**Kick-off: enclosed natural gas standby generator**

Small hospitals, pumping stations and food stores keep asking us for backup power that needs no fuel delivery. We will build an enclosed generator that stands outdoors on a concrete pad, runs on piped natural gas and starts by itself when the utility fails. Plan for 600 a year.

What it must do:
- Deliver 80 kW at power factor 0.8, three-phase 277/480 V, 60 Hz, for as long as the outage lasts.
- Take load within 10 seconds of the start signal, winter included.
- Run at full load in 45 °C air.
- Stay at or below 75 dB(A) at 7 m.

What it must fit:
- At most 3,400 mm long, 1,150 mm wide and 1,750 mm high while running with its doors shut. Many pads sit under windows.
- At most 1,500 kg with oil and coolant. Sites use either a crane or a forklift.
- People walk past the sides and the ends. Hot air and exhaust must not blow at them.
- Many sites are near the sea. Rain must not reach the electrics, and the housing must not rust.

What it connects to:
- Gas at 1.5 to 3.5 kPa, through a 1 inch NPT site pipe.
- A separate transfer switch, which closes a dry contact to call for a start.
- One 120 V, 15 A site circuit for whatever the set needs while it waits.

Safety:
- One leaking valve seat must not let gas into a stopped engine.
- Doors lock with a key. Routine service is done from the two long sides.

Cost: factory cost below $17,000 at this volume. We have no budget for large panel tools. Processes and suppliers are open.

**Design reasoning**

**What 80 kW asks of the shaft**

80 kW at power factor 0.8 is 100 kVA, and 100,000 / (√3 × 480) = 120 A a phase. The engine also feeds the alternator's losses, about 7.5 kW, and the cooling fan, estimated at 9 kW. That makes 96.5 kW, so I look for 100 kW at the shaft.

For 60 Hz the choice is two poles at 3,600 rpm or four at 1,800. With a stroke of 119.9 mm the mean piston speed is 14.4 m/s at 3,600 and 7.2 m/s at 1,800. A set that may run for days gets four poles. The torque is then 100,000 / 188.5 = 530 N·m.

**Engine size against the 1,500 kg limit**

A naturally aspirated gas engine is simpler. At a mean pressure of about 7 bar it needs 9.5 litres. Scaled from a 5.9-litre engine of 425 kg, that adds some 260 kg and takes the set to nearly 1,600 kg. A turbocharged 5.9-litre six fits, at the price of an aftercooler and two charge pipes. It is bought dressed, because 600 sets a year cannot carry engine tooling under the cost target.

**One bearing instead of two**

A two-bearing alternator with a flexible coupling would fit the length, even if it added 250 mm. It also adds a bearing, a housing, a coupling and an alignment job. The cost target decides for a single-bearing machine. Two 1.5 mm steel discs bolt to the SAE 11.5 flywheel, and a cast iron adaptor registers the frame on the SAE 3 housing. A 6310 bearing carries the far end. The air gap is 1.8 mm.

Engine and alternator are bolted into one unit, so the 530 N·m closes inside it. The mounts carry only weight and shake.

The stator has 48 slots and 40 series turns a phase. Each of two parallel paths has six 1.5 mm wires, 10.6 mm², so 60 / 10.6 = 5.7 A/mm². Excitation is brushless, with an exciter and six rotating diodes. Brushes would stand idle in salt air for months and then have to work at once.

**Where the air and exhaust leave**

Air enters a grille at the alternator end, passes the engine, and is pushed through aftercooler and radiator by a 660 mm fan. Blowing it straight out of the end is shortest, but people walk there. A discharge box turns it upward instead.

The muffler could lie on the roof. With the roof at 1,473 mm, a 220 mm muffler and an upright tail whose open rain flap rises 89 mm, that reaches 1,782 mm, over the limit. It goes across the discharge box, in the leaving air and out of reach.

The estimated air flow is 3.6 m³/s. The grille has 448 slots of 112 × 10.5 mm, 0.53 m², so air enters at about 7 m/s. The outlet has 0.38 m², about 9.5 m/s. Five louvres behind the grille and a splash plate are there to keep rain from the alternator.

Hot parts need room to grow. Between the muffler's brackets, 780 mm × 17 × 10⁻⁶ × 450 K = 6 mm. The far foot slides about 9 mm. A bellows 220 mm long separates the moving engine from the fixed pipe.

**Carrying it by crane or forklift**

Two Z-shaped rails of 5 mm steel, 210 mm high, carry four bolted cross members. Each rail has two 64 mm lifting holes and two fork pockets. If half the set hung at mid-span between the lifting holes, 6,500 N × 2,415 / 4 / 69,000 mm³ = 57 MPa, far below the yield of S235.

The power unit, about 900 kg, stands on four rubber mounts rated at 300 kg each, an average of 225 kg; the load on the worst one has yet to be worked out. The mounts are captive and stop after 2.5 mm. The fan sits 703 mm beyond the front mounts and 550 mm above them, so it moves further. Yaw at the stops shifts it 2.5 + 5 × 703 / 637 = 8 mm and roll another 5 mm, which leaves about 2 mm of its 15 mm tip clearance. The tolerances of frames, shroud and mounts must be added up against that before release. The output cables lie in a slack bow, and hump hoses join the charge pipes.

**A housing for salt air without panel tools**

Painted steel would rust first at its hundreds of slot edges. The housing is 2 mm aluminium 5052, powder coated. Pressed doors and sides would need large tools, which the cost target rules out. These panels are therefore laser cut and folded, which asks for straight bends and relieved corners. The grille and outlet are punched on a turret. The one exception is the hipped roof cap, 1,004 × 171 mm, which curves two ways and needs a press tool.

Most brackets, boxes and guards are laser cut and folded steel. The adaptor and end bracket are sand cast in iron with 3 mm of machining stock. The exhaust pipe and muffler are stainless. Foam 25 mm thick lines doors, sides and part of the roof. In the discharge box it is foil-faced against the muffler's heat.

**Gas, starting and the 15 A circuit**

Two spring-closed solenoid valves stand in series, and inlet pressure helps each to shut. The site pipe screws into a coupling held by a plate on the rail, so the fitter's wrench loads the skid and not the valve.

A warm engine takes load sooner, so a 1,000 W coolant heater runs while the set waits. It draws 8.3 A and the battery charger 1.2 A, together 9.5 A of the 15 A. A 100 Ah battery turns a 3 kW starter.

**Bought parts and order of assembly**

Bought: engine, mounts, radiator, aftercooler, fan, gas valves, regulator, mixer, breaker, display, battery, charger, hinges, latches, bellows and hoses.

1. Bolt up the skid; add floor, mounts and gas train.
2. Build the alternator, couple it to the engine, and lower the unit onto the mounts.
3. Fit cooling pack, guards, hoses, heater and battery.
4. Fit breaker box, control box and most of the wiring.
5. Fit muffler, discharge box, bulkhead, exhaust, engine loom, charge pipes and battery cables.
6. Fit grille, rails, posts, panels, doors and roof; fill, then run on a load bank.

**Check against the brief**

The four changes asked for below are not in the model yet, and all four hold up its release.

- 80 kW, 277/480 V, 60 Hz: frequency met by four poles at 1,800 rpm. Power and voltage to be tested; 96.5 of 100 kW leaves little spare, and the charging alternator at 50 A takes at least 0.7 kW of it. The engine maker has to confirm 100 kW net in 45 °C air, or the engine must be larger.
- As long as the outage lasts: not shown. The gas is piped, but the engine's hours between oil changes, on 14.2 litres, have to be set against the longest outage.
- Load in 10 seconds: to be tested.
- Full load at 45 °C: to be tested.
- 75 dB(A) at 7 m: to be tested.
- Length: met, 3,032 mm over roof and bolt heads.
- Width: met, 1,020 mm over the hinges.
- Height: met without a site flue, 1,565 mm with the rain flap open.
- Mass: met. The specification is 1,262 kg; the pieces as drawn sum to about 1,325 kg, mostly because of the alternator. The first set is to be weighed.
- Crane and forklift: met, with holes and pockets in both rails. The housing overhangs the holes by 40 mm, so a crane needs bars through them and a spreader. The covers inside the fork pockets must be unscrewed first.
- Air and exhaust away from people: met for passers-by, both leave upward. Under a window that opens, carbon monoxide could rise indoors: the tail pipe needs a joint for a site flue that ends clear of openings. Its back pressure has to be worked out, and its height above 1,750 mm put to the buyer.
- Rain and rust: to be tested. The housing is aluminium, but the steel skid relies on its paint.
- Gas supply: 1 inch NPT met; running at 1.5 kPa to be tested.
- Start contact: met, on its own terminals.
- Site circuit: met, 9.5 A.
- One leaking seat: met by the second valve. Both valves hang on one relay, so a welded contact would hold both open. A second relay in series must be able to cut the feed to both.
- Service from the long sides: met for oil, coolant, air filter and battery, some of it with a side panel unscrewed. Changing spark plugs and belt from there is still to be tried on the first set. Coolant is topped up at the recovery bottle on the far side. The radiator cap, opened only to refill the circuit, is reached from the same side through a plug in the roof: 500 − 190 = 310 mm in from the wall, then 1,473 − 1,312 = 161 mm down.
- Key locks: met, four locking doors. Two doors on one post stop just past square when both are open; one alone folds back to 180°.
- $17,000: not costed. The alternator is the item to price first.
- No large panel tools: missed for one piece, the roof cap, whose press tool is about a metre long. It must become folded flats welded at the hips, which adds welding to every set.

Other trade-offs: exhaust back pressure is estimated at 6.8 kPa of the 8.5 allowed. The discharge box overhangs the rails by 513 mm. The muffler drains only from its middle chamber, so up to 16 mm of water can stand in the end chambers. That stays open: the shell needs a drain hole in each of them.

design.py (build123d, millimetres) builds the pieces and their assembly, and ends with product, the parts list, where each made piece names the folder of its shop programs. Its other words: bodies: what moves as one, the first standing still; joins: how the copies of a body hold; joints: a tree, each at 0 in the pose drawn; stops: copies that meet at the end of a range; loops: pins that close a linkage; couples: gears, screws, belts and cables; followers: pushed along until they touch; springs: their two ends; order: each copy with the way it comes from, and how far; show: about six seconds of the product at work; yearly: how many are made in a year; spec: the ratings, loads, sizes and flows of such a product; drives: what moves each axis; tools: tool points with their payload; harnesses: wires and cables with their ends, holds and runs, cut to length; fills: oil, gas, sand, potting or vacuum in a vessel, not drawn. Part 1 of 8:

FILE: design.py
"""Enclosed 80 kW natural gas standby generator: 277/480 V, 120 A, 60 Hz at 1800 rpm."""
import math
import re
from dataclasses import dataclass, field

from build123d import *
from build123d.topology import SkipClean


# ---- Skid. x runs from the inlet grille to the discharge box; side -1 is the near (control) side, +1 the far one.
STEEL = 5  # rails and bearers
LIGHT_STEEL = 3  # end member, floor, radiator frames
COVER_T = 2  # pocket covers, breaker bracket
RAIL_X = (5, 2510)
RAIL_TOP = 210
FOOT_Y = 508
SEAT_Y = 460  # outside of the rails' webs, where the doors seal
WEB_Y = SEAT_Y - STEEL
LEDGE_Y = 415  # inner edge of the rails' top flanges
LEDGE_BOLT_Y = 433
LIFT_D, LIFT_Z, LIFT_INSET = 64, 80, 45
ANCHOR_D, ANCHOR_Y, ANCHOR_X = 18, 487, (100, 1257.5, 2415)  # for M16 anchors
POCKET_X, POCKET_LONG, POCKET_Z, POCKET_R = (937, 1893), 150, (20, 80), 18  # fork pockets
BEARER_TOP = 165
END_MEMBER_X, END_MEMBER_LOW = 122, 10
ALTERNATOR_BEARER_X, ENGINE_BEARER_X, RADIATOR_BEARER_X = (745, 888), (1141, 1541), (2150, 2350)
REAR_MOUNT, FRONT_MOUNT = (833, 220), (1470, 275)  # x and y
MOUNT_D, MOUNT_H, MOUNT_PLATE, MOUNT_STUD = 86, 50, 3, 37  # its height under the power unit
MOUNT_RUBBER, MOUNT_BOSS, MOUNT_TRAVEL = (70, 36), 44, 2.5  # the cup stops it after this travel, every way
MOUNT_TOP = BEARER_TOP + MOUNT_H
FOOT_T, CRADLE_X = 6, (778, 882)  # engine and alternator feet
FLOOR_X, FLOOR_Y, FLOOR_BOLT_Y = (126, 785), 410, (-380, 0, 380)
FLOOR_TOP = BEARER_TOP + LIGHT_STEEL
DATA_PLATE_Y, DATA_PLATE_Z, PLATE_T = (135, 365), (40, 90), 1

# ---- Housing
SKIN = 2
FOAM, SEAL_T = 25, 20  # linings; the seal round the radiator
SIDE_Y = 500
LENGTH = 3023
SILL_Z, HEADER_Z, EAVE_Z, SHOULDER_Z = 163, 1296, 1408, 1433
ROOF_LEAN, ROOF_R, HIP_X = 20, 20, 110  # the roof's lip leans in and rounds over; its inlet end is hipped
CROWN_Z, CROWN_Y = 1473, 270
LIP_SLOPE = math.atan2(SHOULDER_Z - EAVE_Z, ROOF_LEAN)
ROOF_SLOPE = math.atan2(CROWN_Z - SHOULDER_Z, SIDE_Y + SKIN - ROOF_LEAN - CROWN_Y)
ROOF_SCREW_Y, ROOF_SCREW_UP = (-403, 0, 403), 15  # measured up the lip
PLATE_Z = 1405  # top of the walls
BOW_X = (290, 961, 1632, 2060)
ROOF_END, ROOF_SEAL_W = 2375, 13  # the roof ends over the discharge box, which is drained
SPLASH_X, SPLASH_TOP = 190, 520
CORNER_R, END_R = 55, 10
POST_X, POST_W = 961, 104
GAP = 4  # beside a door
DOOR_W, DOOR_H, DOOR_Z = 732, 1124, 729
DOOR_DEEP, STOP_W, POST_STOP, STOP_LOW = 30, 35, 50, 1255  # door flanges; the frame's stop flanges
WALL = SIDE_Y - SEAT_Y
HINGE_X = (POST_W + GAP) / 2  # from the middle of the post
INLET_X = POST_X - POST_W / 2 - DOOR_W - 2 * GAP
PANEL_X = (POST_X + POST_W / 2 + DOOR_W + 2 * GAP, 2362)
PANEL_TOP = DOOR_Z + DOOR_H / 2
PANEL_SCREW_X, PANEL_SCREW_Z = (PANEL_X[0] + 48, PANEL_X[1] - 48), (185, 1273)
DUCT_X, END_X = 2365, 2960  # seams of the discharge box
DUCT_FLOOR = SILL_Z + 2 * SKIN
SLOT_L, SLOT_H, SLOT_COLUMNS, COLUMN_PITCH, SLOT_PITCH = 112, 10.5, 7, 124.5, 16.25
BAND_Z, BAND_PITCH, BAND_W, BAND_ROWS = 1193.5, 172.5, 15.75, (7, 10, 10, 10, 10, 10, 7)  # plain strips between the bands of slots
OUTLET_SLOT, OUTLET_PITCH, OUTLET_ROWS, OUTLET_COLUMN = 12, 15, 39, 100
LOUVRES, LOUVRE_RIVET_X, LOUVRE_RIVET_Z, LOUVRE_PITCH = 5, 133, 1268, 157.5
STIFFENER_X, STIFFENER_Z, STIFFENER_PITCH = 65, 784, 347
HINGE_W, HINGE_H, HINGE_T, HINGE_SPAN = 64, 58, 5, 700
HINGE_STUD_X, HINGE_STUD_Z = 18, 16
LATCH_X, LATCH_T, LOCK_X = 657, 3.5, -57  # spindle from the hinge; key cylinder from the spindle
LATCH_SCREWS = [(x, z) for x in (-41, 44) for z in (-38, 38)]
BOWL_D, SPINDLE_D, SPINDLE_SQUARE, CAM_T, CAM_W, CAM_REACH = 86, 16, 10, 6, 32, 62

# ---- Engine and alternator: x from the flywheel housing's face, y and z from the crankshaft
RPM, TORQUE, PEAK_TORQUE = 1800, 530, 640  # N m at 100 kW and at the gross 121 kW
SAE_X, CRANK_Z = 1080, 470
SAE_PILOT, SAE_CIRCLE, SAE_D = 409.6, 428.6, 451  # SAE 3 housing
DISC_D, DISC_CIRCLE, DISC_X, DISC_T = 352.4, 333.4, 39.6, 1.5  # SAE 11.5 flywheel
BORE, STROKE, ROD_L, BORE_PITCH = 102.1, 119.9, 192, 120
BLOCK_X, BLOCK_Y, SKIRT_Z, DECK_Z, HEAD_TOP, SUMP_Z = (125, 905), 130, -60, 323, 418, -270
CYLINDER_X = [815 - BORE_PITCH * k for k in range(6)]
FIRING = [30 + 120 * (1, 5, 3, 6, 2, 4).index(n) for n in range(1, 7)]  # degrees of the crank until each cylinder fires
THROWS = [angle % 360 for angle in FIRING]  # about x from the top
GEAR_X, GEAR_MODULE, GEAR_TEETH, BACKLASH = (910, 930), 2.5, {"crank": 38, "cam": 76, "oil pump": 24}, 0.2
CAM_Y, CAM_JOURNAL, LOBE_R, LOBE_NOSE, LOBE_LIFT, TAPPET_D = 80, 48, 17, 11, 6, 24
VALVE_TIMING = {-26: 480, 26: 240}  # x of the inlet and the exhaust valve in a cylinder: degrees of the crank from firing to full lift
VALVE_D, STEM_D, THROAT_D, PORT_D, VALVE_FACE = 42, 8, 36, 32, DECK_Z + 1
SPRING_D, SPRING_WIRE, SPRING_L = 30, 3.5, 42  # fitted, 55 free
ROCKER_Y, ROCKER_Z, ROCKER_W, ROCKER_PIN, ROCKER_PAD, ROCKER_COVER_H = 48, HEAD_TOP + 54, 18, 14, 6, 78
PLUG_AT, PLUG_REACH, PLUG_TOP, COIL_SOCKET = (-18, -36), 19, 50, (-24, 66, ROCKER_COVER_H + 15)  # M14 x 1.25
OIL_PUMP_Z, OIL_PUMP_TEETH, OIL_PUMP_X, OIL_GALLERY, PICKUP = -10, 18, 885, (-84, 110), (870, -95)
JACKET_D, JACKET_Z, JACKET_INLET, IMPELLER_D = (114, 132), (150, DECK_Z - 8), (-52, 175), 78
MAIN_D, PIN_D, WRIST_D, NOSE_D = 83, 69, 40, 60
PAD_Y, JACKET_Y = 145, 90  # foot pads; water jacket
FOOT_FACE, FOOT_W, FOOT_H, SOLE_W, GUSSET_T = PAD_Y - FRONT_MOUNT[1], 210, 315, 110, 8  # engine feet
COVER_X, PULLEY_X, BELT_W, BELT_T = 945, (985, 1020), 28, 4
FAN_RISE, FAN_SEAT = 290, 1085
PULLEYS = {"crank": (0, 0, 90), "water pump": (-165, 85, -50), "charging alternator": (-290, 170, 35),
           "tensioner": (-150, 235, -37), "fan": (0, FAN_RISE, 80)}  # y, z, radius (negative: on the belt's back)
TENSIONER_AT, TENSIONER_D, TENSIONER_POST, TENSIONER_SWING = (-85, 265), 66, 18, (-12, 25)  # degrees: it takes up the belt; it is lifted off it
TENSIONER_X, SPIRAL_X, SPIRAL_T, SPIRAL_PITCH = (950, 979), (951, 969), 3, 3.8  # the arm and its spring
TURBO = (-285, 370)  # y and z of the line through filter, mixer, turbocharger and bellows
MIXER_X, COMPRESSOR_X, TURBINE_BACK, TURBINE_X, TURBINE_OUT, BELLOWS_L = 243, 390, 479, 515, 580, 220
MIXER_HALF, FILTER_END, COMPRESSOR_TOP, TURBO_SHAFT = 50, 140, 490, 12
THROTTLE, THROTTLE_END, THROTTLE_FACE, THROTTLE_SPINDLE = (230, 430), 665, 570, 600
THROTTLE_FLANGE, THROTTLE_BOLTS, THROTTLE_TURN, THROTTLE_SHAFT = 8, 100, 80, 8
TURBO_CORE_R, TURBO_FEED_X, TURBO_DRAIN_X, BREATHER_X, VENT_AT, VENT_D = 36, 465, 436, 845, (-108, 135), 19  # oil lines; bosses on the crankcase's shoulder
OIL_DRAIN = (700, 135, SUMP_Z + 15)
STARTER, RING_MODULE, RING_TEETH, PINION_TEETH = (165, 140), 3, 132, 12
STARTER_FLANGE_T, STARTER_BOLTS, PINION_THROW, PINION_SHAFT = 15, 136, 19, (20, 60)
STARTER_CORE_D, STARTER_CORE_X, STARTER_SHAFT, STARTER_TAIL = 64, (95, 175), 14, 232
SOLENOID_AT, PLUNGER_D, PLUNGER_END, FORK_X, FORK_D, FORK_PLAY, RETURN_SEAT = (48, 52), 24, 115, (48, 54), 34, 0.1, 17
THERMOSTAT, PUMP_INLET = (910, 50, 480), (905, -165, -10)  # mouths of the coolant stubs
BELT_GUARD_RIMS = {-1: [(-0.5, 390), (-70, 390), (-362, 215), (-362, 115), (-70, -120), (-0.5, -120)],
                   1: [(0.5, -120), (70, -120), (122, -60), (122, 330), (70, 390), (0.5, 390)]}  # y and z round the flat of each half
BELT_GUARD_X, COVER_WEB = PULLEY_X[1] + 7, 6
HEATER_PORTS = [(530, 200), (650, 160)]  # x and z on the near side of the block
STARTER_STUD, STARTER_BLADE, CHARGE_STUD = (160, 58, 62), (160, 35, 66), (830, 0, 30)  # the first two from the starter's flange
MODULE_X, MODULE_SOCKETS = 680, {"supply": (-80, 1), "ignition": (0, 1), "sensors": (60, 1), "crank": (80, -1)}  # x; above or below
SENSOR_L, SENSOR_TIP, BUNG_H, BUNG_THREAD, BUNG_HOLE = 40, 12, 12, 18, 20
OIL_TAP, SPEED_X, PHASE_R = (875, 50), 922, 80  # x and z of the oil sensor; the pickup under the crank gear; the index hole in the cam gear

FRAME_X, FRAME_D, FRAME_T, FRAME_BORE = (-706, -140), 448, 8, 434
FRAME_RING, FLANGE_D, FLANGE_CIRCLE, END_RING_BORE, END_CIRCLE = 14, 510, 484, 390, 411
RING_PLAY, FRAME_STOCK = 0.4, 1  # the frame is faced and bored after welding
LIFTING_LUG_X, LIFTING_LUG_T = -340, 10
CORE_X, CORE_D, STATOR_BORE, AIR_GAP, LAMINATION = (-520, -240), 404, 270, 1.8, 0.65
CORE_LUGS, CORE_PRESS, DOWEL_D, DOWEL_L = 8, 0.08, 10, 20
SLOTS, SLOT_W, SLOT_R, SLOT_CORNER, WEDGE_T, LINER_T, LINER_CUFF = 48, 10, (136, 162), 1, 2, 0.25, 8
END_TURN_L, END_TURN_R = 56, 182
STATOR_WIRE = {"turns": 10, "wire": 1.5, "strands": 6, "paths": 2, "amps": 120}  # conductors in a slot
FIELD_WIRE = {"turns": 125, "wire": 2.8, "amps": 30}
EXCITER_FIELD_WIRE = {"turns": 350, "wire": 0.71, "amps": 2}  # 700 ampere-turns give 45 V a phase; the hot main field needs 39
EXCITER_WIRE = {"turns": 12, "wire": 1.25, "strands": 4, "amps": 24.5}  # conductors in a slot
POLE_W, SHOE_W, SHOE_R, ROOT_R, COIL_FOOT, COIL_BUILD = 90, 146, 106, 70, 57, 32
POLE_LINER_T, POLE_PAD_T, COIL_PLATE, SUPPORT_D, SUPPORT_PITCH = 0.5, 4, (120, 3), 12, 28
COIL_WEDGE_L, COIL_WEDGE_SPAN, COIL_WEDGE_R = 30, 100, (117, 123, 128.5)  # root, screw seat and tips
DAMPER_D, DAMPER_CIRCLE, DAMPER_T = 6, 248, 3
EXCITER_X, EXCITER_D, EXCITER_BORE, EXCITER_GAP, EXCITER_CIRCLE = (-682, -642), 280, 182, 1, 262
EXCITER_POLE_W, EXCITER_SHOE_R, EXCITER_SLOTS, EXCITER_END_TURN = 30, 96, 24, 18
EXCITER_COIL, EXCITER_YOKE, EXCITER_SLOT_R, EXCITER_SLOT_W, EXCITER_CUFF = (12, 20), 18, (66, 87), 8, 2
EXCITER_COIL_R = (EXCITER_SHOE_R + POLE_LINER_T, EXCITER_SHOE_R + POLE_LINER_T + EXCITER_COIL[1])
CARRIER_D, CARRIER_T, CARRIER_SEAT, CARRIER_SPACER, CARRIER_CIRCLE = 184, 10, 72, 30, 96
RECTIFIER_T, DIODE_CIRCLE, DIODE_PITCH, DIODE_LEAD_CIRCLE, PLATE_STUD = 6, 116, 28, 160, 58  # pitch and stud in degrees
VARISTOR_D, VARISTOR_R = 22, 74
CARRIER_X = (EXCITER_X[1] + CARRIER_SPACER, EXCITER_X[1] + CARRIER_SPACER + CARRIER_T)
DIODE_WINDOW, DIODE_COVER_LAP = ((-670, -560), (-5, 40)), (12, 7)  # x, and degrees up from the far side
BEARING_X, BEARING_BORE, BEARING_D, BEARING_W, BEARING_BALL = -735, 50, 110, 27, 19  # 6310
CREEP_RING, CREEP_GROOVE = (109, 3), (4, 114.8)  # O-ring's bore and cord; its groove's width and diameter
CIRCLIP_T, CIRCLIP_GROOVE, CIRCLIP_SLOT, CIRCLIP_B, CIRCLIP_LUG, CIRCLIP_GAP = 2, 47, 2.15, 5.1, 6.9, 6.3  # DIN 471 50 x 2
CORE_SEAT, EXCITER_SEAT, HUB_SEAT, SHAFT_D = 80, 65, 70, 90
HUB_X, HUB_D, HUB_PILOT, HUB_CIRCLE, CLAMP_RING_T = (-55, DISC_X - 2 * DISC_T), 140, 90, 116, 4
SHAFT_X, RELIEF_W, RELIEF_DEEP, LEAD_IN = (BEARING_X - 8, HUB_X[1] - 3), 3, 0.4, (3, 0.8)
KEY_X, KEY_SUNK, KEY_PROUD = -11, 7.5, 4.9  # DIN 6885 A
ROTOR_FAN_D, ROTOR_FAN_BOSS, ROTOR_FAN_BLADES = 380, 8, 11
CAST_FLANGE, CAST_STOCK, BRACKET_X, REGISTER = 15, 3, -722, 5
SADDLE_X, SADDLE_Y, SADDLE_Z = (-696, -440), 140, 238
LEAD_X, LEAD_ROWS, LEAD_WINDOW = -560, 20, ((-615, -532), (-102, 102))  # the stator's leads rise here
LEAD_PLATE_T, FIELD_WAY = 6, (-603, -68)
TERMINAL_BOX_X, TERMINAL_BOX_Y, TERMINAL_BOX_TOP = (-790, -425), (-200, 150), 425
SPACER_L, TERMINAL_BOARD_T, STUD_ROW, STUD_PITCH, LINK_W = WALL - SKIN, 12, 95, 34, 20

# ---- Cooling, exhaust and gas
FAN_Z, FAN_D, FAN_GAP, GUARD_D, GUARD_X = CRANK_Z + FAN_RISE, 660, 15, 790, 2122
GUARD_T, GUARD_SLOT, GUARD_PITCH, BELT_SLOT = 2, 8, 11, 4  # ISO 13857: 20 to what moves behind a slot of 8, and 2 behind one of 4
GUARD_RINGS = {4: (60, 100), 7: (104, 175), 11: (184, 280), 15: (286, 380)}  # slots in a half ring: the radii that have so many
SHROUD_X, COOLER_X, RADIATOR_X = (2180, 2222), (2225, 2275), (2280, 2350)
PACK_Y, CORE_Y, CORE_Z, TANK_H, COOLER_Z = 410, 395, (300, 1200), 70, (700, 1195)
CHARGE_D, CHARGE_WALL, CHARGE_Y, CHARGE_Z, CHARGE_R, COUPLER_L = 60, 2, 360, 1155, 90, 70
CHARGE_END = COOLER_X[0] - 110
HUMP_L, HUMP_GAP, HUMP_H, BEAD_D, BEAD_BACK, BOOST_BAND = 80, 20, 7, 2, 4, 19  # hump hoses, and the beads that their clamps sit behind
HOSE_BORE, HOSE_WALL, TOP_HOSE_Z, LOW_HOSE_Z = 45, 4.5, 1239, 263
HOSE_GRIP = 0.4  # a hose's bore is so much smaller than its stub
FILLER, HATCH_X, HATCH_D = (2315, 190, 1290), 2287, 125
BOTTLE = (2045, 355, 700)
EXHAUST_D, EXHAUST_WALL, BENT_WALL, EXHAUST_R, EXHAUST_Y, EXHAUST_Z = 76, 1.5, 2.5, 152, 200, 1350
EXHAUST_FLANGE_D, EXHAUST_FLANGE_T, EXHAUST_CIRCLE, GASKET_T = 136, 8, 112, 1.5
MUFFLER_X, MUFFLER_Z, MUFFLER_D, MUFFLER_L, MUFFLER_JOINT = 2700, 350, 220, 860, 1080
MUFFLER_WEB_Y, SLIDE, SLIDE_SLEEVE = 390, 10, (12, 1.5, 5.5)  # the far bracket slides as the muffler grows; its sleeves: across, wall, long
HANGER_X, HANGER_Z, HANGER_T, HANGER_TONGUE, HANGER_SPRING = 2396, 1225, 3, 24, (33, 3, 55)  # the spring: across, wire, fitted length
SHIELD_T, BAFFLE_T, BAFFLE_HOLE = 1.5, 2, 25
SHIELD_X, MANIFOLD_SHIELD_X, SHIELD_REACH, SHIELD_EDGE = (445, 780), (170, 350), 108, -122  # reach: from the turbine's axis
LAGGING_T = 6
TAIL_TOP, STAY_Z, FLAP_PIVOT = 1476, 1250, (55, -8)
RISER_X, WELD_ROOM = 2060, 2  # a pipe ends so far inside its flange
MUFFLER_INLET_L, TAIL_L = MUFFLER_JOINT - WELD_ROOM - MUFFLER_Z, TAIL_TOP - MUFFLER_Z
GAS_X, GAS_Y, GAS_Z, GAS_HOLE = 1086, -325, 72, 44
GAS_D, GAS_WALL, GAS_R, GAS_PITCH, GAS_THREAD = 33.7, 3.2, 67, 2.209, 17  # 1 inch NPT on stock pipe of 33.7
GAS_COUPLING_D, GAS_COUPLING_Y, GAS_SOCKET = 44, (3 - WEB_Y, 33 - WEB_Y), 8
VALVE_Z, REGULATOR_TOP, GAS_HOSE_BORE = (250, 410), 610, 32
GAS_SEAT_D, GAS_DISC, GAS_ROOM, GAS_LIFT, ARMATURE = 27, (33, 5), 30, 8, (16, 70)  # discs and armatures: across and long
REGULATOR_Z, REGULATOR_LIFT, REGULATOR_SEAT, REGULATOR_STEM, DIAPHRAGM, BIAS_SPRING_Y = 498, 6, 24, 6, (-34, 65), (-85, -60)
BRACKET_Y, BRACKET_BOLT_Z, HEATER_Y = -360, (295, 365), -315
HEATER_X = SAE_X + HEATER_PORTS[0][0]

# ---- Electrics
BOX_T = 1.5
BOX_X, BOX_Y, BOX_TOP = (230, 710), (-400, -240), 880  # breaker box
CONTROL_X, CONTROL_Y, CONTROL_Z = (210, 810), (-410, BOX_Y[1]), (BOX_TOP, 1250)
LIP, FASCIA_T = 22, 2
BREAKER_AT, BREAKER_SIZE, POLE_PITCH, BREAKER_FIX = (400, -313, 560), (105, 161, 86), 35, 110
BREAKER_TERMINAL, BREAKER_PAD, BREAKER_SEAT, TOGGLE_THROW = 71.6, 30, 65, 20
BAR_W, BAR_T, BAR_PITCH, BAR_END, CT_AT = 25, 5, 70, 215, 140
BAR_HOLES = (12.5, 42.5)  # from the end: bar end 25
NEUTRAL_AT, NEUTRAL_L, EARTH_AT, EARTH_PITCH, INSULATOR_H = (590, CRANK_Z), 250, (590, 280), 45, 40
INSULATOR_SPAN, BREAKER_BRACKET_H = 90, 380
GLAND_X, GLAND_Y = (254, 686), (BOX_Y[0], -246)
GROMMET_HOLE, OUTPUT_Z = 32, 850  # the phases cross from the terminal box at this height
RISER_Y, RISERS = -268, {"site": (282, -335), "current": (562, -268), "sense": (655, -268)}  # holes from the breaker box up to the control box
CONDUIT_D, EARTH_STUD_Z, FASCIA_STUD = 25, 925, (760, 1000)
LUG_SIZES = {35: (42, 8.2, 12.5, 19), 50: (52, 10, 14.5, 22), 70: (55, 11.5, 16.5, 24)}  # DIN 46235 M10: reach, barrel inside and outside, palm
PALM_T = 4
GLAND_SIZES, GLAND_THREAD = {16: (20, 22, 7), 20: (25, 27, 11.6), 25: (30, 31, 18)}, 9  # across flats, height, grip
CLIP_T, CLIP_WALL, CLIP_TAB, TIE_MOUNT_H = 2, 2.5, 8, 5
TROUGH_SECTION, TROUGH_Z, TROUGH_WALL, TROUGH_SLOT = (30, 40), (905, 1045), 1.5, 10  # wiring ducts
DISPLAY_AT, STOP_AT, STOP_STROKE = (380, 1130), (640, 1130), 5
SCREEN = ((-64, 24), (-8, 34), 2)
CONTROLLER_AT, CONTROLLER_SIZE, REGULATOR_AT, REGULATOR_SIZE = (504, 1165), (180, 120), (690, 1165), (160, 120)
PANEL_PLUG, CT_PLUG, FIELD_BLOCK, LINE_BLOCK = -40, 40, -15, 35  # along the lower edges of the controller and the regulator
MIDDLE_POSTS = {CONTROLLER_SIZE: 0, REGULATOR_SIZE: 5}  # between these terminals
BOARD_T, BOARD_R, BOARD_HOLE, BOARD_INSET, STANDOFF_H = 1.6, 3, 4.3, 7, 10
CHARGER_AT, DIN_AT, DIN_L, SENSE_RAIL_Z, SENSE_RAIL_L = (315, 1165), (374, 975), 280, 760, 80
MODULE_W, CLAMP_PITCH, MOUTH_DEEP, SPUR_DEEP, COMB_T, LINE_FUSE_L = 18, 5.5, 24, 32, 7, 60  # devices on a rail; their clamps, apart and from the wall
DEVICE_SIZES = {"Terminal block": (48, 48), "Minus block": (48, 48), "Earth block": (48, 48), "Mains breaker": (82, 72), "Fuse holder": (78, 66), "Rail relay": (76, 70)}  # long, high
RAIL_ROW = {"earth": "Earth block", "mains": "Mains breaker", "remote": "Terminal block", "data": "Terminal block",
            **{f"{name} fuse": "Fuse holder" for name in ("charger", "control", "engine", "start", "gas")},
            **{f"{name} relay": "Rail relay" for name in ("engine", "start", "gas")}, "minus": "Minus block", "heater": "Terminal block"}
BATTERY_AT, BATTERY_SIZE, STRAP_T, STRAP_FOOT = (480, 312), (353, 175, 190), 2, 40
POST_D, POST_H, POST_INSET, POST_SUNK, CLAMP_LEAD = (17.9, 19.5), 17, 30, 20, (55, 0, 31)  # battery posts - and +, taper 1 in 9

# ---- Fasteners: across flats, head height, flange diameter, flange edge (DIN 6921 and 6923)
FLANGED = {6: (10, 6.6, 14.2, 1.1), 8: (13, 8.1, 18, 1.2), 10: (15, 9.2, 22.3, 1.5), 12: (16, 11.5, 26.6, 1.8)}
CLEAR = {4: 4.5, 4.8: 5.1, 5: 5.5, 6: 6.6, 8: 9, 10: 11, 12: 13.5}  # a rivet's hole is 4.9 once it is coated
PITCH = {4: 0.7, 5: 0.8, 6: 1, 8: 1.25, 10: 1.5, 12: 1.75}
CLINCH_NUTS = {5: (6.4, 8.7, 2), 6: (8.7, 11, 4)}  # shank, body, height
CLINCH_HOLE, STANDOFF_HOLE = CLINCH_NUTS[6][0], 7.1
RIVET_D, RIVET_HEAD, RIVET_CROWN, RIVET_BULB, RIVET_MANDREL = 4.8, 10.1, 2, 7, 2.95  # ISO 15977, as set
PARALLEL_KEY_B = 20  # width
PARALLEL_KEY_H = 12  # height
PARALLEL_KEY_L = 80  # length over the round ends
PARALLEL_KEY_CHAMFER = 0.7  # chamfer of the long edges

SIDES = (-1, 1)
CUT = Mode.SUBTRACT
WAYS = {"x": Vector(1, 0, 0), "y": Vector(0, 1, 0), "z": Vector(0, 0, 1)}
X, Y, Z = WAYS.values()


def about(middle, size):
    return (middle - size / 2, middle + size / 2)


def grown(span, by):
    return (span[0] - by, span[1] + by)


def polar(radius, angle):
    return (radius * math.cos(math.radians(angle)), radius * math.sin(math.radians(angle)))


def around(circle, count, start=0, at=(0, 0)):
    return [(at[0] + u, at[1] + v) for u, v in (polar(circle / 2, start + 360 * k / count) for k in range(count))]


def facing(at, way):
    """The place of a piece whose z axis points along way."""
    return Plane(origin=at, z_dir=way).location


def spun(count, start=0):
    """Even places round the alternator's axis."""
    return [SET * Rot(start + 360 * k / count, 0, 0) for k in range(count)]


def on_lip(up, depth):
    """A point (x, z) so far up the roof's lip at the inlet end, and so deep under it."""
    along, across = math.cos(LIP_SLOPE), math.sin(LIP_SLOPE)
    return (up * along + depth * across - SKIN, EAVE_Z + up * across - depth * along)


def crank_pin(k):
    return polar(STROKE / 2, 90 + THROWS[k])


def wrist_z(k):
    y, z = crank_pin(k)
    return z + math.sqrt(ROD_L ** 2 - y ** 2)


def gear_centres(name):
    return GEAR_MODULE * (GEAR_TEETH["crank"] + GEAR_TEETH[name]) / 2


def tappet_lift(angle):
    """Over a lobe that stands so many degrees from the top."""
    return max(0, (LOBE_R + LOBE_LIFT - LOBE_NOSE) * math.cos(math.radians(angle)) + LOBE_NOSE - LOBE_R)


def rocker_angle(lift):
    return math.degrees(math.asin(lift / (CAM_Y - ROCKER_Y)))


def board_holes(size):
    left, right = about(0, size[0] - 2 * BOARD_INSET)
    return [(u, v) for u in (left, MIDDLE_POSTS[size], right) for v in about(0, size[1] - 2 * BOARD_INSET)]


# ---- Places
HOME = Location()
SET = Pos(SAE_X, 0, CRANK_Z)
DOORS = {"near control": Pos(POST_X - HINGE_X, -SIDE_Y, DOOR_Z) * Rot(0, 180, 0), "near engine": Pos(POST_X + HINGE_X, -SIDE_Y, DOOR_Z),
         "far control": Pos(POST_X - HINGE_X, SIDE_Y, DOOR_Z) * Rot(0, 0, 180), "far engine": Pos(POST_X + HINGE_X, SIDE_Y, DOOR_Z) * Rot(180, 0, 0)}
HINGES = [door * Pos(0, 0, s * HINGE_SPAN / 2) for door in DOORS.values() for s in SIDES]
LATCHES = [door * Pos(LATCH_X, 0, 0) for door in DOORS.values()]
POSTS = [Pos(POST_X, -SIDE_Y, 0), Pos(POST_X, SIDE_Y, 0) * Rot(0, 0, 180)]
STIFFENERS = [Pos(STIFFENER_X, s * (SIDE_Y - SKIN), STIFFENER_Z) * Rot(90 + 90 * s, 0, 0) for s in SIDES]
POCKETS = [Pos(x, s * WEB_Y, 0) * Rot(0, 0, 90 + 90 * s) for s in SIDES for x in POCKET_X]
BOWS = [Pos(x, 0, 0) for x in BOW_X]
EAVES = [Pos((INLET_X + DUCT_X) / 2, s * SIDE_Y, 0) * Rot(0, 0, 90 + 90 * s) for s in SIDES]
MOUNTS = [Pos(x, s * y, BEARER_TOP) for x, y in (REAR_MOUNT, FRONT_MOUNT) for s in SIDES]
ENGINE_FEET = [Pos(FRONT_MOUNT[0], s * FRONT_MOUNT[1], MOUNT_TOP) * Rot(0, 0, 90 - 90 * s) for s in SIDES]
FAN_GUARDS = [Pos(GUARD_X, 0, FAN_Z) * Rot(90 - 90 * s, 0, 0) for s in SIDES]
RAIL_BRACKETS = [Pos(x, 0, 0) for x in (GAS_X, HEATER_X)]
LININGS = [Pos(0, s * (SIDE_Y - SKIN - FOAM / 2), 0) for s in SIDES]
WHEELS = {name: SET * Pos(0, y, z) for name, (y, z, _) in PULLEYS.items()}
TENSIONER = SET * Pos(0, *TENSIONER_AT)
PISTONS = [SET * Pos(x, 0, wrist_z(k)) for k, x in enumerate(CYLINDER_X)]
RODS = [SET * Pos(x, *crank_pin(k)) * Rot(math.degrees(math.asin(crank_pin(k)[0] / ROD_L)), 0, 0) for k, x in enumerate(CYLINDER_X)]
CAM_Z, OIL_PUMP_Y = math.sqrt(gear_centres("cam") ** 2 - CAM_Y ** 2), -math.sqrt(gear_centres("oil pump") ** 2 - OIL_PUMP_Z ** 2)
GEAR_AXES = {"crank": (0, 0), "cam": (CAM_Y, CAM_Z), "oil pump": (OIL_PUMP_Y, OIL_PUMP_Z)}
CAMSHAFT, OIL_PUMP = (SET * Pos(0, *GEAR_AXES[name]) for name in ("cam", "oil pump"))
OIL_IDLER_AT = (OIL_PUMP_Y, OIL_PUMP_Z + GEAR_MODULE * OIL_PUMP_TEETH)
OIL_IDLER = SET * Pos(0, *OIL_IDLER_AT)
LOBES = [(x + beside, -(firing + later) / 2) for x, firing in zip(CYLINDER_X, FIRING) for beside, later in VALVE_TIMING.items()]  # x, and degrees about x from the top
LIFTS, ROCKER_RATIO = {x: round(tappet_lift(angle), 3) for x, angle in LOBES}, ROCKER_Y / (CAM_Y - ROCKER_Y)
PUSHRODS = [SET * Pos(x, CAM_Y, CAM_Z + LOBE_R + lift) for x, lift in LIFTS.items()]
ROCKERS = [SET * Pos(x, ROCKER_Y, ROCKER_Z) * Rot(rocker_angle(lift), 0, 0) for x, lift in LIFTS.items()]
VALVES = [SET * Pos(x, 0, VALVE_FACE - ROCKER_RATIO * lift) for x, lift in LIFTS.items()]
SPRING_LIFTS = dict(zip(("Valve spring", "Half open valve spring", "Open valve spring"), sorted(set(LIFTS.values()))))  # one spring at three lengths
VALVE_SPRINGS = {name: [x for x in LIFTS if LIFTS[x] == lift] for name, lift in SPRING_LIFTS.items()}
CYLINDER_TOPS = [SET * Pos(x, 0, HEAD_TOP) for x in CYLINDER_X]
BEARING = SET * facing((BEARING_X, 0, 0), X)
DOWELS = [at * facing((sum(CORE_X) / 2, FRAME_D / 2, 0), -Y) for at in spun(2, 180 / CORE_LUGS)]
POLE_GAPS = [at * Pos(sum(CORE_X) / 2, 0, 0) for at in spun(4, 45)]
COIL_WEDGES = [at * Pos(x, 0, 0) for at in POLE_GAPS for x in about(0, COIL_WEDGE_SPAN)]
POLE_SIDES = [at * Pos(sum(CORE_X) / 2, 0, 0) * Rot(0, 0, turn) for at in spun(4) for turn in (0, 180)]
RECTIFIER = SET * Rot(45, 0, 0)
TURBO_LINE = SET * Pos(0, *TURBO)
MIXER = TURBO_LINE * Pos(MIXER_X, 0, 0)
GAS_LINE, HEATER = Pos(GAS_X, GAS_Y, 0), Pos(HEATER_X, HEATER_Y, 0)
GAS_SEATS = [GAS_LINE * facing((0, 0, z), X) for z in BRACKET_BOLT_Z]
POPPET, THROTTLE_LINE = GAS_LINE * Pos(0, 0, REGULATOR_Z), SET * Pos(0, *THROTTLE)
BUTTERFLY = THROTTLE_LINE * Pos(THROTTLE_SPINDLE, 0, 0)
STARTER_EARS = around(STARTER_BOLTS, 2, 130)
MUFFLER = Pos(MUFFLER_X, 0, MUFFLER_Z)
TAIL = Pos(MUFFLER_X, EXHAUST_Y, TAIL_TOP)
BELLOWS = TURBO_LINE * Pos(TURBINE_OUT + GASKET_T, 0, 0)
BELLOWS_END = tuple((BELLOWS * Pos(BELLOWS_L + GASKET_T, 0, 0)).position)
EXHAUST_FLANGES = [facing(BELLOWS_END, X), facing((MUFFLER_X, -EXHAUST_Y, MUFFLER_JOINT + GASKET_T), Z), facing((MUFFLER_X, -EXHAUST_Y, MUFFLER_JOINT), -Z)]
GASKETS = [at * Pos(0, 0, -GASKET_T) for at in (facing(BELLOWS.position, X), *EXHAUST_FLANGES[:2])]
BREAKER = Pos(BREAKER_AT) * Rot(90, 0, 0)
BAR_MID = BREAKER * Pos(0, 0, BREAKER_PAD + BAR_T / 2)
CTS = [BREAKER * Pos(k * BAR_PITCH, CT_AT, 0) for k in (-1, 0, 1)]
BAR_SUPPORTS = [BREAKER * Pos(k * BAR_PITCH, BAR_END - BAR_HOLES[1], 0) for k in (-1, 0, 1)]
FASCIA_Y, BOX_BACK = CONTROL_Y[0] - FASCIA_T, BOX_Y[1] - BOX_T
DISPLAY, STOP = (Pos(x, FASCIA_Y, z) * Rot(90, 0, 0) for x, z in (DISPLAY_AT, STOP_AT))
CONTROLLER, REGULATOR = (Pos(x, CONTROL_Y[1] - STANDOFF_H, z) * Rot(90, 0, 0) for x, z in (CONTROLLER_AT, REGULATOR_AT))
BOARDS = ((CONTROLLER, CONTROLLER_SIZE), (REGULATOR, REGULATOR_SIZE))
STANDOFFS = [board * Pos(u, v, -STANDOFF_H) for board, size in BOARDS for u, v in board_holes(size)]
NEUTRAL = Pos(NEUTRAL_AT[0], BOX_BACK - INSULATOR_H, NEUTRAL_AT[1]) * Rot(90, 0, 0)
EARTH = Pos(EARTH_AT[0], BOX_BACK, EARTH_AT[1]) * Rot(90, 0, 0)
CONDUIT = Pos(*RISERS["site"], FLOOR_TOP + SKIN)
BOX_ENDS = [Pos(x, sum(CONTROL_Y) / 2, sum(CONTROL_Z) / 2) * Rot(0, 0, a) for x, a in zip(CONTROL_X, (0, 180))]


def on_back(x, z):
    """On the inside of the boxes' back walls, with y up and z toward the door."""
    return Pos(x, BOX_BACK, z) * Rot(90, 0, 0)


CHARGER, DIN, SENSE_RAIL = on_back(*CHARGER_AT), on_back(*DIN_AT), on_back(RISERS["sense"][0], SENSE_RAIL_Z)
RAIL_X_OF = {name: DIN_AT[0] + (k - len(RAIL_ROW) // 2) * MODULE_W for k, name in enumerate(RAIL_ROW)}
TROUGHS = {"Lower": (on_back(DIN_AT[0], TROUGH_Z[0]), 11), "Upper": (on_back(DIN_AT[0], TROUGH_Z[1]), 15)}  # place and slots
BATTERY = Pos(*BATTERY_AT, FLOOR_TOP + STRAP_T)
BATTERY_POSTS = [(s * (BATTERY_SIZE[0] / 2 - POST_INSET), BATTERY_SIZE[1] / 2 - POST_INSET, BATTERY_SIZE[2] - POST_SUNK) for s in SIDES]
MINUS_CLAMP, PLUS_CLAMP = (BATTERY * Pos(at) * Rot(0, 0, turn) for at, turn in zip(BATTERY_POSTS, (40, 0)))
STARTER_FLANGE, MODULE = SET * Pos(BLOCK_X[0], *STARTER), SET * Pos(MODULE_X, BLOCK_Y, 5)
RISER = [Vector(RISER_X, *at) for at in (BELLOWS_END[1:], (-EXHAUST_Y, EXHAUST_Z))]
SENSORS = {"Oil": SET * facing((OIL_TAP[0], BLOCK_Y, OIL_TAP[1]), Y), "Speed": SET * facing((SPEED_X, 0, SKIRT_Z), -Z),
           "Phase": SET * facing((BLOCK_X[1], CAM_Y + PHASE_R, CAM_Z), -X), "Coolant": SET * facing((918, 88, 395), Y),
           "Oxygen": Plane((RISER[0] + RISER[1]) / 2 - (EXHAUST_D / 2 + BUNG_H) * X, x_dir=RISER[1] - RISER[0], z_dir=-X).location}
TERMINAL_BOARD = SET * Pos(LEAD_X, 0, SADDLE_Z + BOX_T + SPACER_L)
STUD_Y = [(k - 2.5) * STUD_PITCH for k in range(6)]
LEAD_STUDS = dict(zip(("U6", "V6", "W6", "W1", "V1", "U1", "U2", "U5", "V2", "V5", "W2", "W5"), ((s * STUD_ROW, y) for s in SIDES for y in STUD_Y)))  # series star
OUTPUT_STUDS = {**{phase: (-STUD_ROW - (3 - k) * STUD_PITCH, LEAD_STUDS[phase + "1"][1]) for k, phase in enumerate("UVW")}, "N": (-STUD_ROW, STUD_Y[0] - STUD_PITCH)}
FIELD_STUDS = {"F1": (-20, -121), "F2": (20, -121)}
LINK_FACE = TERMINAL_BOARD * Pos(0, 0, TERMINAL_BOARD_T + 10)  # on the nuts that hold the studs
LINKS = {**{phase: LINK_FACE * Pos(OUTPUT_STUDS[phase]) * Rot(0, 0, 90 * (phase == "N")) for phase in OUTPUT_STUDS},
         **{lead: LINK_FACE * Pos(LEAD_STUDS[lead]) * Rot(0, 0, 90) for lead in ("U2", "V2", "W2")}}
TERMINAL_POSTS = [(x - LEAD_X, s * (SADDLE_Y - 17)) for x in grown(SADDLE_X, -12) for s in SIDES]
SPACERS = [facing((x, s * SEAT_Y, z), s * Y) for s in SIDES for x in PANEL_SCREW_X for z in PANEL_SCREW_Z]
SPACERS += [TERMINAL_BOARD * Pos(x, y, -SPACER_L) for x, y in TERMINAL_POSTS]
HUMPS = [at * Pos(0, 0, HUMP_GAP / 2) for at in (SET * Pos(COMPRESSOR_X, -CHARGE_Y, COMPRESSOR_TOP), facing((CHARGE_END + HUMP_GAP, -CHARGE_Y, CHARGE_Z), -X),
                                                 SET * facing((THROTTLE_END, *THROTTLE), X), facing((CHARGE_END + HUMP_GAP, CHARGE_Y, CHARGE_Z), -X))]  # z from the stub to the pipe
BEADS = [at * Pos(0, 0, HUMP_GAP / 2 + BEAD_BACK) for at in HUMPS]
BOOST_CLAMPS = [at * Pos(0, 0, z) for at in HUMPS for z in about(0, HUMP_L - BOOST_BAND - 5)]
COUPLER = SET * facing((MIXER_X + 77, *TURBO), X)
CHARGE_CLAMPS = [COUPLER * Pos(0, 0, s * 21) for s in SIDES] + [TURBO_LINE * facing((FILTER_END - 13, 0, 0), X)]

# Centre lines of the pipes and hoses
GAS_PIPE = [(GAS_X, GAS_COUPLING_Y[1] - GAS_SOCKET, GAS_Z), (GAS_X, GAS_Y, GAS_Z), (GAS_X, GAS_Y, VALVE_Z[0] + GAS_THREAD)]
HOT_PIPE = [*((SAE_X + COMPRESSOR_X, -CHARGE_Y, z) for z in (CRANK_Z + COMPRESSOR_TOP + HUMP_GAP, CHARGE_Z)), (CHARGE_END, -CHARGE_Y, CHARGE_Z)]
COLD_PIPE = [*((SAE_X + THROTTLE_END + x, THROTTLE[0], CRANK_Z + THROTTLE[1]) for x in (HUMP_GAP, 160)), *((CHARGE_END - x, CHARGE_Y, CHARGE_Z) for x in (150, 0))]
EXHAUST_PIPE = [(BELLOWS_END[0] + WELD_ROOM, *BELLOWS_END[1:]), (RISER_X, *BELLOWS_END[1:]), *((x, -EXHAUST_Y, EXHAUST_Z) for x in (RISER_X, MUFFLER_X)), (MUFFLER_X, -EXHAUST_Y, MUFFLER_JOINT + GASKET_T + WELD_ROOM)]
TOP_HOSE = [(SAE_X + THERMOSTAT[0], THERMOSTAT[1], CRANK_Z + THERMOSTAT[2] - 35), (SAE_X + THERMOSTAT[0], THERMOSTAT[1], TOP_HOSE_Z), (RADIATOR_X[0] - 10, THERMOSTAT[1], TOP_HOSE_Z)]
LOW_HOSE = [(SAE_X + PUMP_INLET[0], PUMP_INLET[1], CRANK_Z + PUMP_INLET[2] + 35), (SAE_X + PUMP_INLET[0], PUMP_INLET[1], LOW_HOSE_Z), (RADIATOR_X[0] - 10, PUMP_INLET[1], LOW_HOSE_Z)]
GAS_HOSE = [(GAS_X, GAS_Y, REGULATOR_TOP - 28), (GAS_X, GAS_Y, 682), (SAE_X + MIXER_X, TURBO[0], 682), (SAE_X + MIXER_X, TURBO[0], CRANK_Z + TURBO[1] - MIXER_HALF - 7)]
HEATER_OUT = [(HEATER_X, HEATER_Y, 425), *((HEATER_X, y, CRANK_Z + HEATER_PORTS[0][1]) for y in (HEATER_Y, -JACKET_Y - 15))]
HEATER_IN = [(HEATER_X + 45, HEATER_Y, 275), (SAE_X + HEATER_PORTS[1][0], HEATER_Y, 275), *((SAE_X + HEATER_PORTS[1][0], y, CRANK_Z + HEATER_PORTS[1][1]) for y in (HEATER_Y, -JACKET_Y - 15))]
SPILL_HOSE = [(*BOTTLE[:2], BOTTLE[2] + 150), (*BOTTLE[:2], 920), (2080, FILLER[1], 1050), (2080, *FILLER[1:]), (FILLER[0] - 26, *FILLER[1:])]


def hose_ends(*hoses):
    """Places of the clamps, just inside both ends of each hose."""
    ends = [(Vector(a), (Vector(b) - Vector(a)).normalized()) for hose in hoses for a, b in (hose[:2], hose[:-3:-1])]
    return [facing(at + way * 13, way) for at, way in ends]


# ---- Fittings of the wiring
@dataclass
class Fitting:
    kind: str
    place: Location
    size: int = 0
    copy: str = ""

    def at(self, *spot):
        return spot_of(self.place, *spot)

    @property
    def ways(self):
        return Plane(self.place)


def spot_of(place, *spot):
    return (place * Pos(*spot)).position


def laid(at, up, ahead):
    return Plane(at, x_dir=ahead, z_dir=up).location


def clip(bore, foot, up, to_screw):
    """A P-clip; foot is on its seat, under the cable."""
    return Fitting(f"Cable clip {bore}", laid(foot, up, to_screw), bore)


def clip_screw(bore):
    return bore / 2 + CLIP_WALL + CLIP_TAB


def lug(section, at, up, ahead):
    return Fitting(f"Cable lug {section}", laid(at, up, ahead), section)


def gland(thread, at, out):
    return Fitting(f"Cable gland M{thread}", facing(at, out), thread)


PHASE_X = {phase: BREAKER_AT[0] + k * BAR_PITCH for k, phase in enumerate("UVW", -1)}
BAR_FACE = BREAKER_AT[1] - BREAKER_PAD - BAR_T
LINE_HOLES = {**{phase: [Vector(x, BAR_FACE, BREAKER_AT[2] + BAR_END - hole) for hole in BAR_HOLES] for phase, x in PHASE_X.items()},
              "N": [spot_of(NEUTRAL, 0, y, BAR_T) for y in (NEUTRAL_L / 2 - BAR_HOLES[0], INSULATOR_SPAN / 2)]}  # for the output cable; for the insulator and the sensing lead
OUTPUT_WAYS = {**{phase: (x, OUTPUT_Z) for phase, x in PHASE_X.items()}, "N": tuple(spot_of(LINK_FACE, *OUTPUT_STUDS["N"], BAR_T + LUG_SIZES[50][2] / 2))[::2]}
DOWN_LEADS = {"gas": -320, "heater": -365}  # y of the cables down the breaker box and along the bearers
EARTH_SEATS = {"housing": Vector(1160, 236, CRANK_Z), "block": Vector(1635, 120, 680), "strap": Vector(1680, -150, 440), "foot": Vector(CRADLE_X[0] - FOOT_T / 2, -190, 275)}
SCREEN_CLIP = SET * Rot(60, 0, 0) * laid((-105, FLANGE_D / 2 + BOX_T, clip_screw(18)), Y, -Z)
CLIPS = {  # by the fastening that holds them
    "box clips": {f"{name} {n}": clip(7, (BOX_X[1], y, z), X, Y) for name, y in DOWN_LEADS.items() for n, z in enumerate((680, 400), 1)},
    "bearer clips": {"gas 3": clip(7, (850, DOWN_LEADS["gas"], BEARER_TOP), Z, Y),
                     **{f"heater {n}": clip(7, (x, DOWN_LEADS["heater"], BEARER_TOP), Z, -Y) for n, x in enumerate((850, 1170, 1500), 3)},
                     **{f"plus {n}": clip(13, (x, 350, BEARER_TOP), Z, -Y) for n, x in enumerate((850, 1170), 1)}, "minus 2": clip(13, (850, 395, BEARER_TOP), Z, -Y)},
    "rail clips": {"minus 1": clip(13, (600, 422, RAIL_TOP), Z, Y)},
    "outlet screen": {"trunk 1": Fitting("Cable clip 18", SCREEN_CLIP, 18)},
    "block clips": {**{f"trunk {n}": clip(18, (x, 120, 740), Y, Z) for n, x in enumerate((1260, 1500, 1610), 2)}, "fuse": clip(18, (1500, 120, 680), Y, Z), "loom 1": clip(18, (1900, 120, 660), Y, Z),
                    **{f"charge {n}": clip(7, (x, -142, 556), -Y, Z) for n, x in enumerate((1780, 1530, 1330), 1)},
                    "charge 4": clip(7, (1236, -120, 660), -Y, -X), "charge 5": clip(7, (SAE_X + BLOCK_X[0] - 20, 0, 706), -X, Z)},
    "head clips": {"loom 2": clip(18, (1971, 105, 830), Y, -X), "oxygen 1": clip(7, (1957, -60, CRANK_Z + HEAD_TOP), Z, X), "trim 1": clip(7, (1228, 0, CRANK_Z + HEAD_TOP), Z, -X)},
    "manifold clips": {f"loom {n}": clip(18, (x, 170, 950), Z, -Y) for n, x in enumerate((1840, 1600, 1360), 3)}}

TIE_MOUNTS = {"Breaker box-1": {"current 1": on_back(RISERS["current"][0], 715), "sense 1": on_back(609, 715),
                                **{f"bond {n}": laid((BOX_X[1], RISER_Y, z), X, Y) for n, z in enumerate((480, 740), 1)}},
              "Control box-1": {"current 2": on_back(CONTROLLER_AT[0] + CT_PLUG, 1030), "sense 2": on_back(REGULATOR_AT[0] + LINE_BLOCK, 1030), "heater tie": laid((600, DOWN_LEADS["heater"], BOX_TOP + BOX_T), Z, Y)}}
FITTINGS = {
    **{name: one for clips in CLIPS.values() for name, one in clips.items()},
    **{f"{lead} lug": lug(35, spot_of(LINK_FACE, *at, BAR_T), Z, -math.copysign(1, at[0]) * X) for lead, at in LEAD_STUDS.items()},
    **{f"{line} lug": lug(50, spot_of(LINK_FACE, *at, BAR_T), Z, -Y) for line, at in OUTPUT_STUDS.items()},
    **{f"{line} bar lug": lug(50, holes[0], -Y, Z) for line, holes in LINE_HOLES.items()},
    "starter lug": lug(70, spot_of(STARTER_FLANGE, *STARTER_STUD), X, (0, *polar(1, -60))), "earth lug": lug(70, EARTH_SEATS["housing"], Y, -Z),
    **{f"{phase} gland": gland(20, (x, BOX_BACK, OUTPUT_Z), -Y) for phase, x in PHASE_X.items()},
    "exciter gland": gland(16, (SAE_X + TERMINAL_BOX_X[1], -165, 790), X), "field gland": gland(16, (REGULATOR_AT[0] + FIELD_BLOCK, CONTROL_Y[1], 980), Y),
    **{f"{name} gland": gland(16, (BOX_X[1] + 20, y, BOX_TOP), -Z) for name, y in DOWN_LEADS.items()}, "trunk gland": gland(25, (770, CONTROL_Y[1], 935), Y),
    **{f"{line} grommet": Fitting("Grommet", facing((x, TERMINAL_BOX_Y[0], z), Y)) for line, (x, z) in OUTPUT_WAYS.items()},
    "neutral grommet": Fitting("Grommet", facing((OUTPUT_WAYS["N"][0], BOX_Y[1], OUTPUT_WAYS["N"][1]), -Y)),
    "earth grommet": Fitting("Grommet", facing((BOX_X[1], RISER_Y, EARTH_AT[1]), -X)),
    **{f"{name} grommet": Fitting("Grommet", facing((*at, BOX_TOP), Z)) for name, at in RISERS.items()},
    **{name: Fitting("Tie mount", at) for mounts in TIE_MOUNTS.values() for name, at in mounts.items()},
    **{name: Fitting(kind, on_back(RAIL_X_OF[name], DIN_AT[1])) for name, kind in RAIL_ROW.items()},
    **{f"{phase} fuse": Fitting("Fuse holder", SENSE_RAIL * Pos(k * MODULE_W, 0, 0)) for k, phase in enumerate("UVW", -1)}}
FITTED = {}  # the places of each kind
for one in FITTINGS.values():
    FITTED.setdefault(one.kind, []).append(one.place)
    one.copy = f"{one.kind}-{len(FITTED[one.kind])}"


# ---- Fastenings
@dataclass
class Row:
    """Like fasteners with their heads toward way, on spots in the frame on. Without a screw: nuts on studs. host carries clinch nuts."""
    screw: str
    way: Vector
    spots: list
    grip: float
    nut: str = ""
    on: Location = field(default_factory=Location)
    host: str = ""
    name: str = ""
    screws: list = field(default_factory=list)
    nuts: list = field(default_factory=list)

    @property
    def size(self):
        return [float(n) for n in re.findall(r"[\d.]+", self.screw or self.nut)]

    def axes(self, frame=HOME):
        planes = [Plane(frame.inverse() * self.on * facing(spot, self.way)) for spot in self.spots]
        return [(plane.origin, plane.z_dir) for plane in planes]


M6, M6_LONG, M8, M8_LONG, M10, M12 = (f"Flange bolt M{size}" for size in ("6x12", "6x16", "8x20", "8x30", "10x25", "12x25"))
NUT6, NUT8, NUT10, NUT12 = (f"Flange nut M{d}" for d in FLANGED)
CLINCH, RIVET = "Clinch nut M6", "Blind rivet 4.8x10"
RIVETS = {2.5: "Blind rivet 4.8x6", 3: "Blind rivet 4.8x8", 4: RIVET, 5.5: "Latch rivet 4.8x10"}  # by the stack that they are set in


def web_bolts(spots, thickness=STEEL):
    return [Row(M10, s * Y, [(x, s * SEAT_Y, z) for x, z in spots], STEEL + thickness, NUT10) for s in SIDES]


def stop_bolts(xs, zs, nut=""):
    """Through the stop flanges of the housing's uprights."""
    return [Row(M6, s * Y, [(x, s * (SEAT_Y + SKIN), z) for x in xs for z in zs], SKIN * (2 if nut else 1), nut) for s in SIDES]


def pack_bolts(screw, x, zs, grip, nut=""):
    return [Row(screw, s * Y, [(x, s * (PACK_Y + LIGHT_STEEL), z) for z in zs], grip, nut) for s in SIDES]


def guard_edges(side):
    """Each flanged edge of a belt guard: its length, a plane square to it with y outward, and the places of its feet along it."""
    corners = [Vector(0, *at) for at in BELT_GUARD_RIMS[side]]
    return [(long, Plane(a, x_dir=X, z_dir=b - a), (70, long - 70) if long > 200 else ()) for a, b in zip(corners, corners[1:]) for long in [(b - a).length]]


RETURN_BOLT_Y = 479  # through the walls' returned edges
STOP_BOLT = 24  # from the edge of a door's opening
POST_BOLT_X = about(POST_X, POST_W + 2 * (POST_STOP - STOP_W + STOP_BOLT))
SILL_BOLT_Z, HEADER_BOLT_Z = [187], [1269]
ANCHOR_BOLTS = [(1174, 90), (1174, 134)]  # of the engine bearer; on the near side they hold the gas inlet too
FIX = {
    "end member": web_bolts([(199, 35), (199, 131)], LIGHT_STEEL),
    "alternator bearer": web_bolts([(REAR_MOUNT[0], 35), (REAR_MOUNT[0], 131)]),
    "engine bearer": [*web_bolts([(1341, 26), (1508, 90), (1508, 134)]), web_bolts(ANCHOR_BOLTS)[1]],
    "gas anchor": [Row("Flange bolt M10x30", -Y, [(x, -SEAT_Y, z) for x, z in ANCHOR_BOLTS], 3 * STEEL, NUT10)],
    "radiator bearer": web_bolts([(2184, 120), (2316, 120)]),
    "skid earth": [Row(M6_LONG, -Y, [(1660, -SEAT_Y, 126)], STEEL, NUT6)],
    "pocket cover": [Row(M6, -Z, [(x, WEB_Y - LEDGE_BOLT_Y, RAIL_TOP - STEEL - COVER_T) for x in (-24, 24)], COVER_T, on=at) for at in POCKETS],
    "data plate": [Row(RIVET, -X, [(END_MEMBER_X - PLATE_T, y, 80) for y in grown(DATA_PLATE_Y, -10)], PLATE_T + LIGHT_STEEL)],
    "floor": [Row(M8, Z, [(148, y, FLOOR_TOP + LIGHT_STEEL) for y in FLOOR_BOLT_Y], 3 * LIGHT_STEEL, NUT8)],
    "floor bearer": [Row(M6, Z, [(771, y, FLOOR_TOP) for y in FLOOR_BOLT_Y], LIGHT_STEEL)],
    "mount foot": [Row("", Z, [(0, 0, 0)], STEEL, NUT12, at) for at in MOUNTS],
    "mount head": [Row("", -Z, [(0, 0, MOUNT_H)], FOOT_T, NUT12, at) for at in MOUNTS],
    "engine foot": [Row(M12, Y, [(x, FOOT_FACE + FOOT_T, z) for x in (-85, 85) for z in (230, 290)], FOOT_T, on=at) for at in ENGINE_FEET],
    "bell": [Row("Flange bolt M10x30", -X, [(-CAST_FLANGE, *at) for at in around(SAE_CIRCLE, 12, 15)], CAST_FLANGE, on=SET)],
    "adaptor": [Row("Flange bolt M10x30", -X, [(FRAME_X[1] - FRAME_RING, *at) for at in around(FLANGE_CIRCLE, 12, 15)], FRAME_RING, on=SET)],
    "flywheel": [Row("Cap screw M10x20", -X, [(HUB_X[1], *at) for at in around(DISC_CIRCLE, 8, 22.5)], 2 * DISC_T, on=SET)],
    "disc": [Row(M12, X, [(DISC_X + CLAMP_RING_T, *at) for at in around(HUB_CIRCLE, 8, 22.5)], 2 * DISC_T + CLAMP_RING_T, on=SET)],
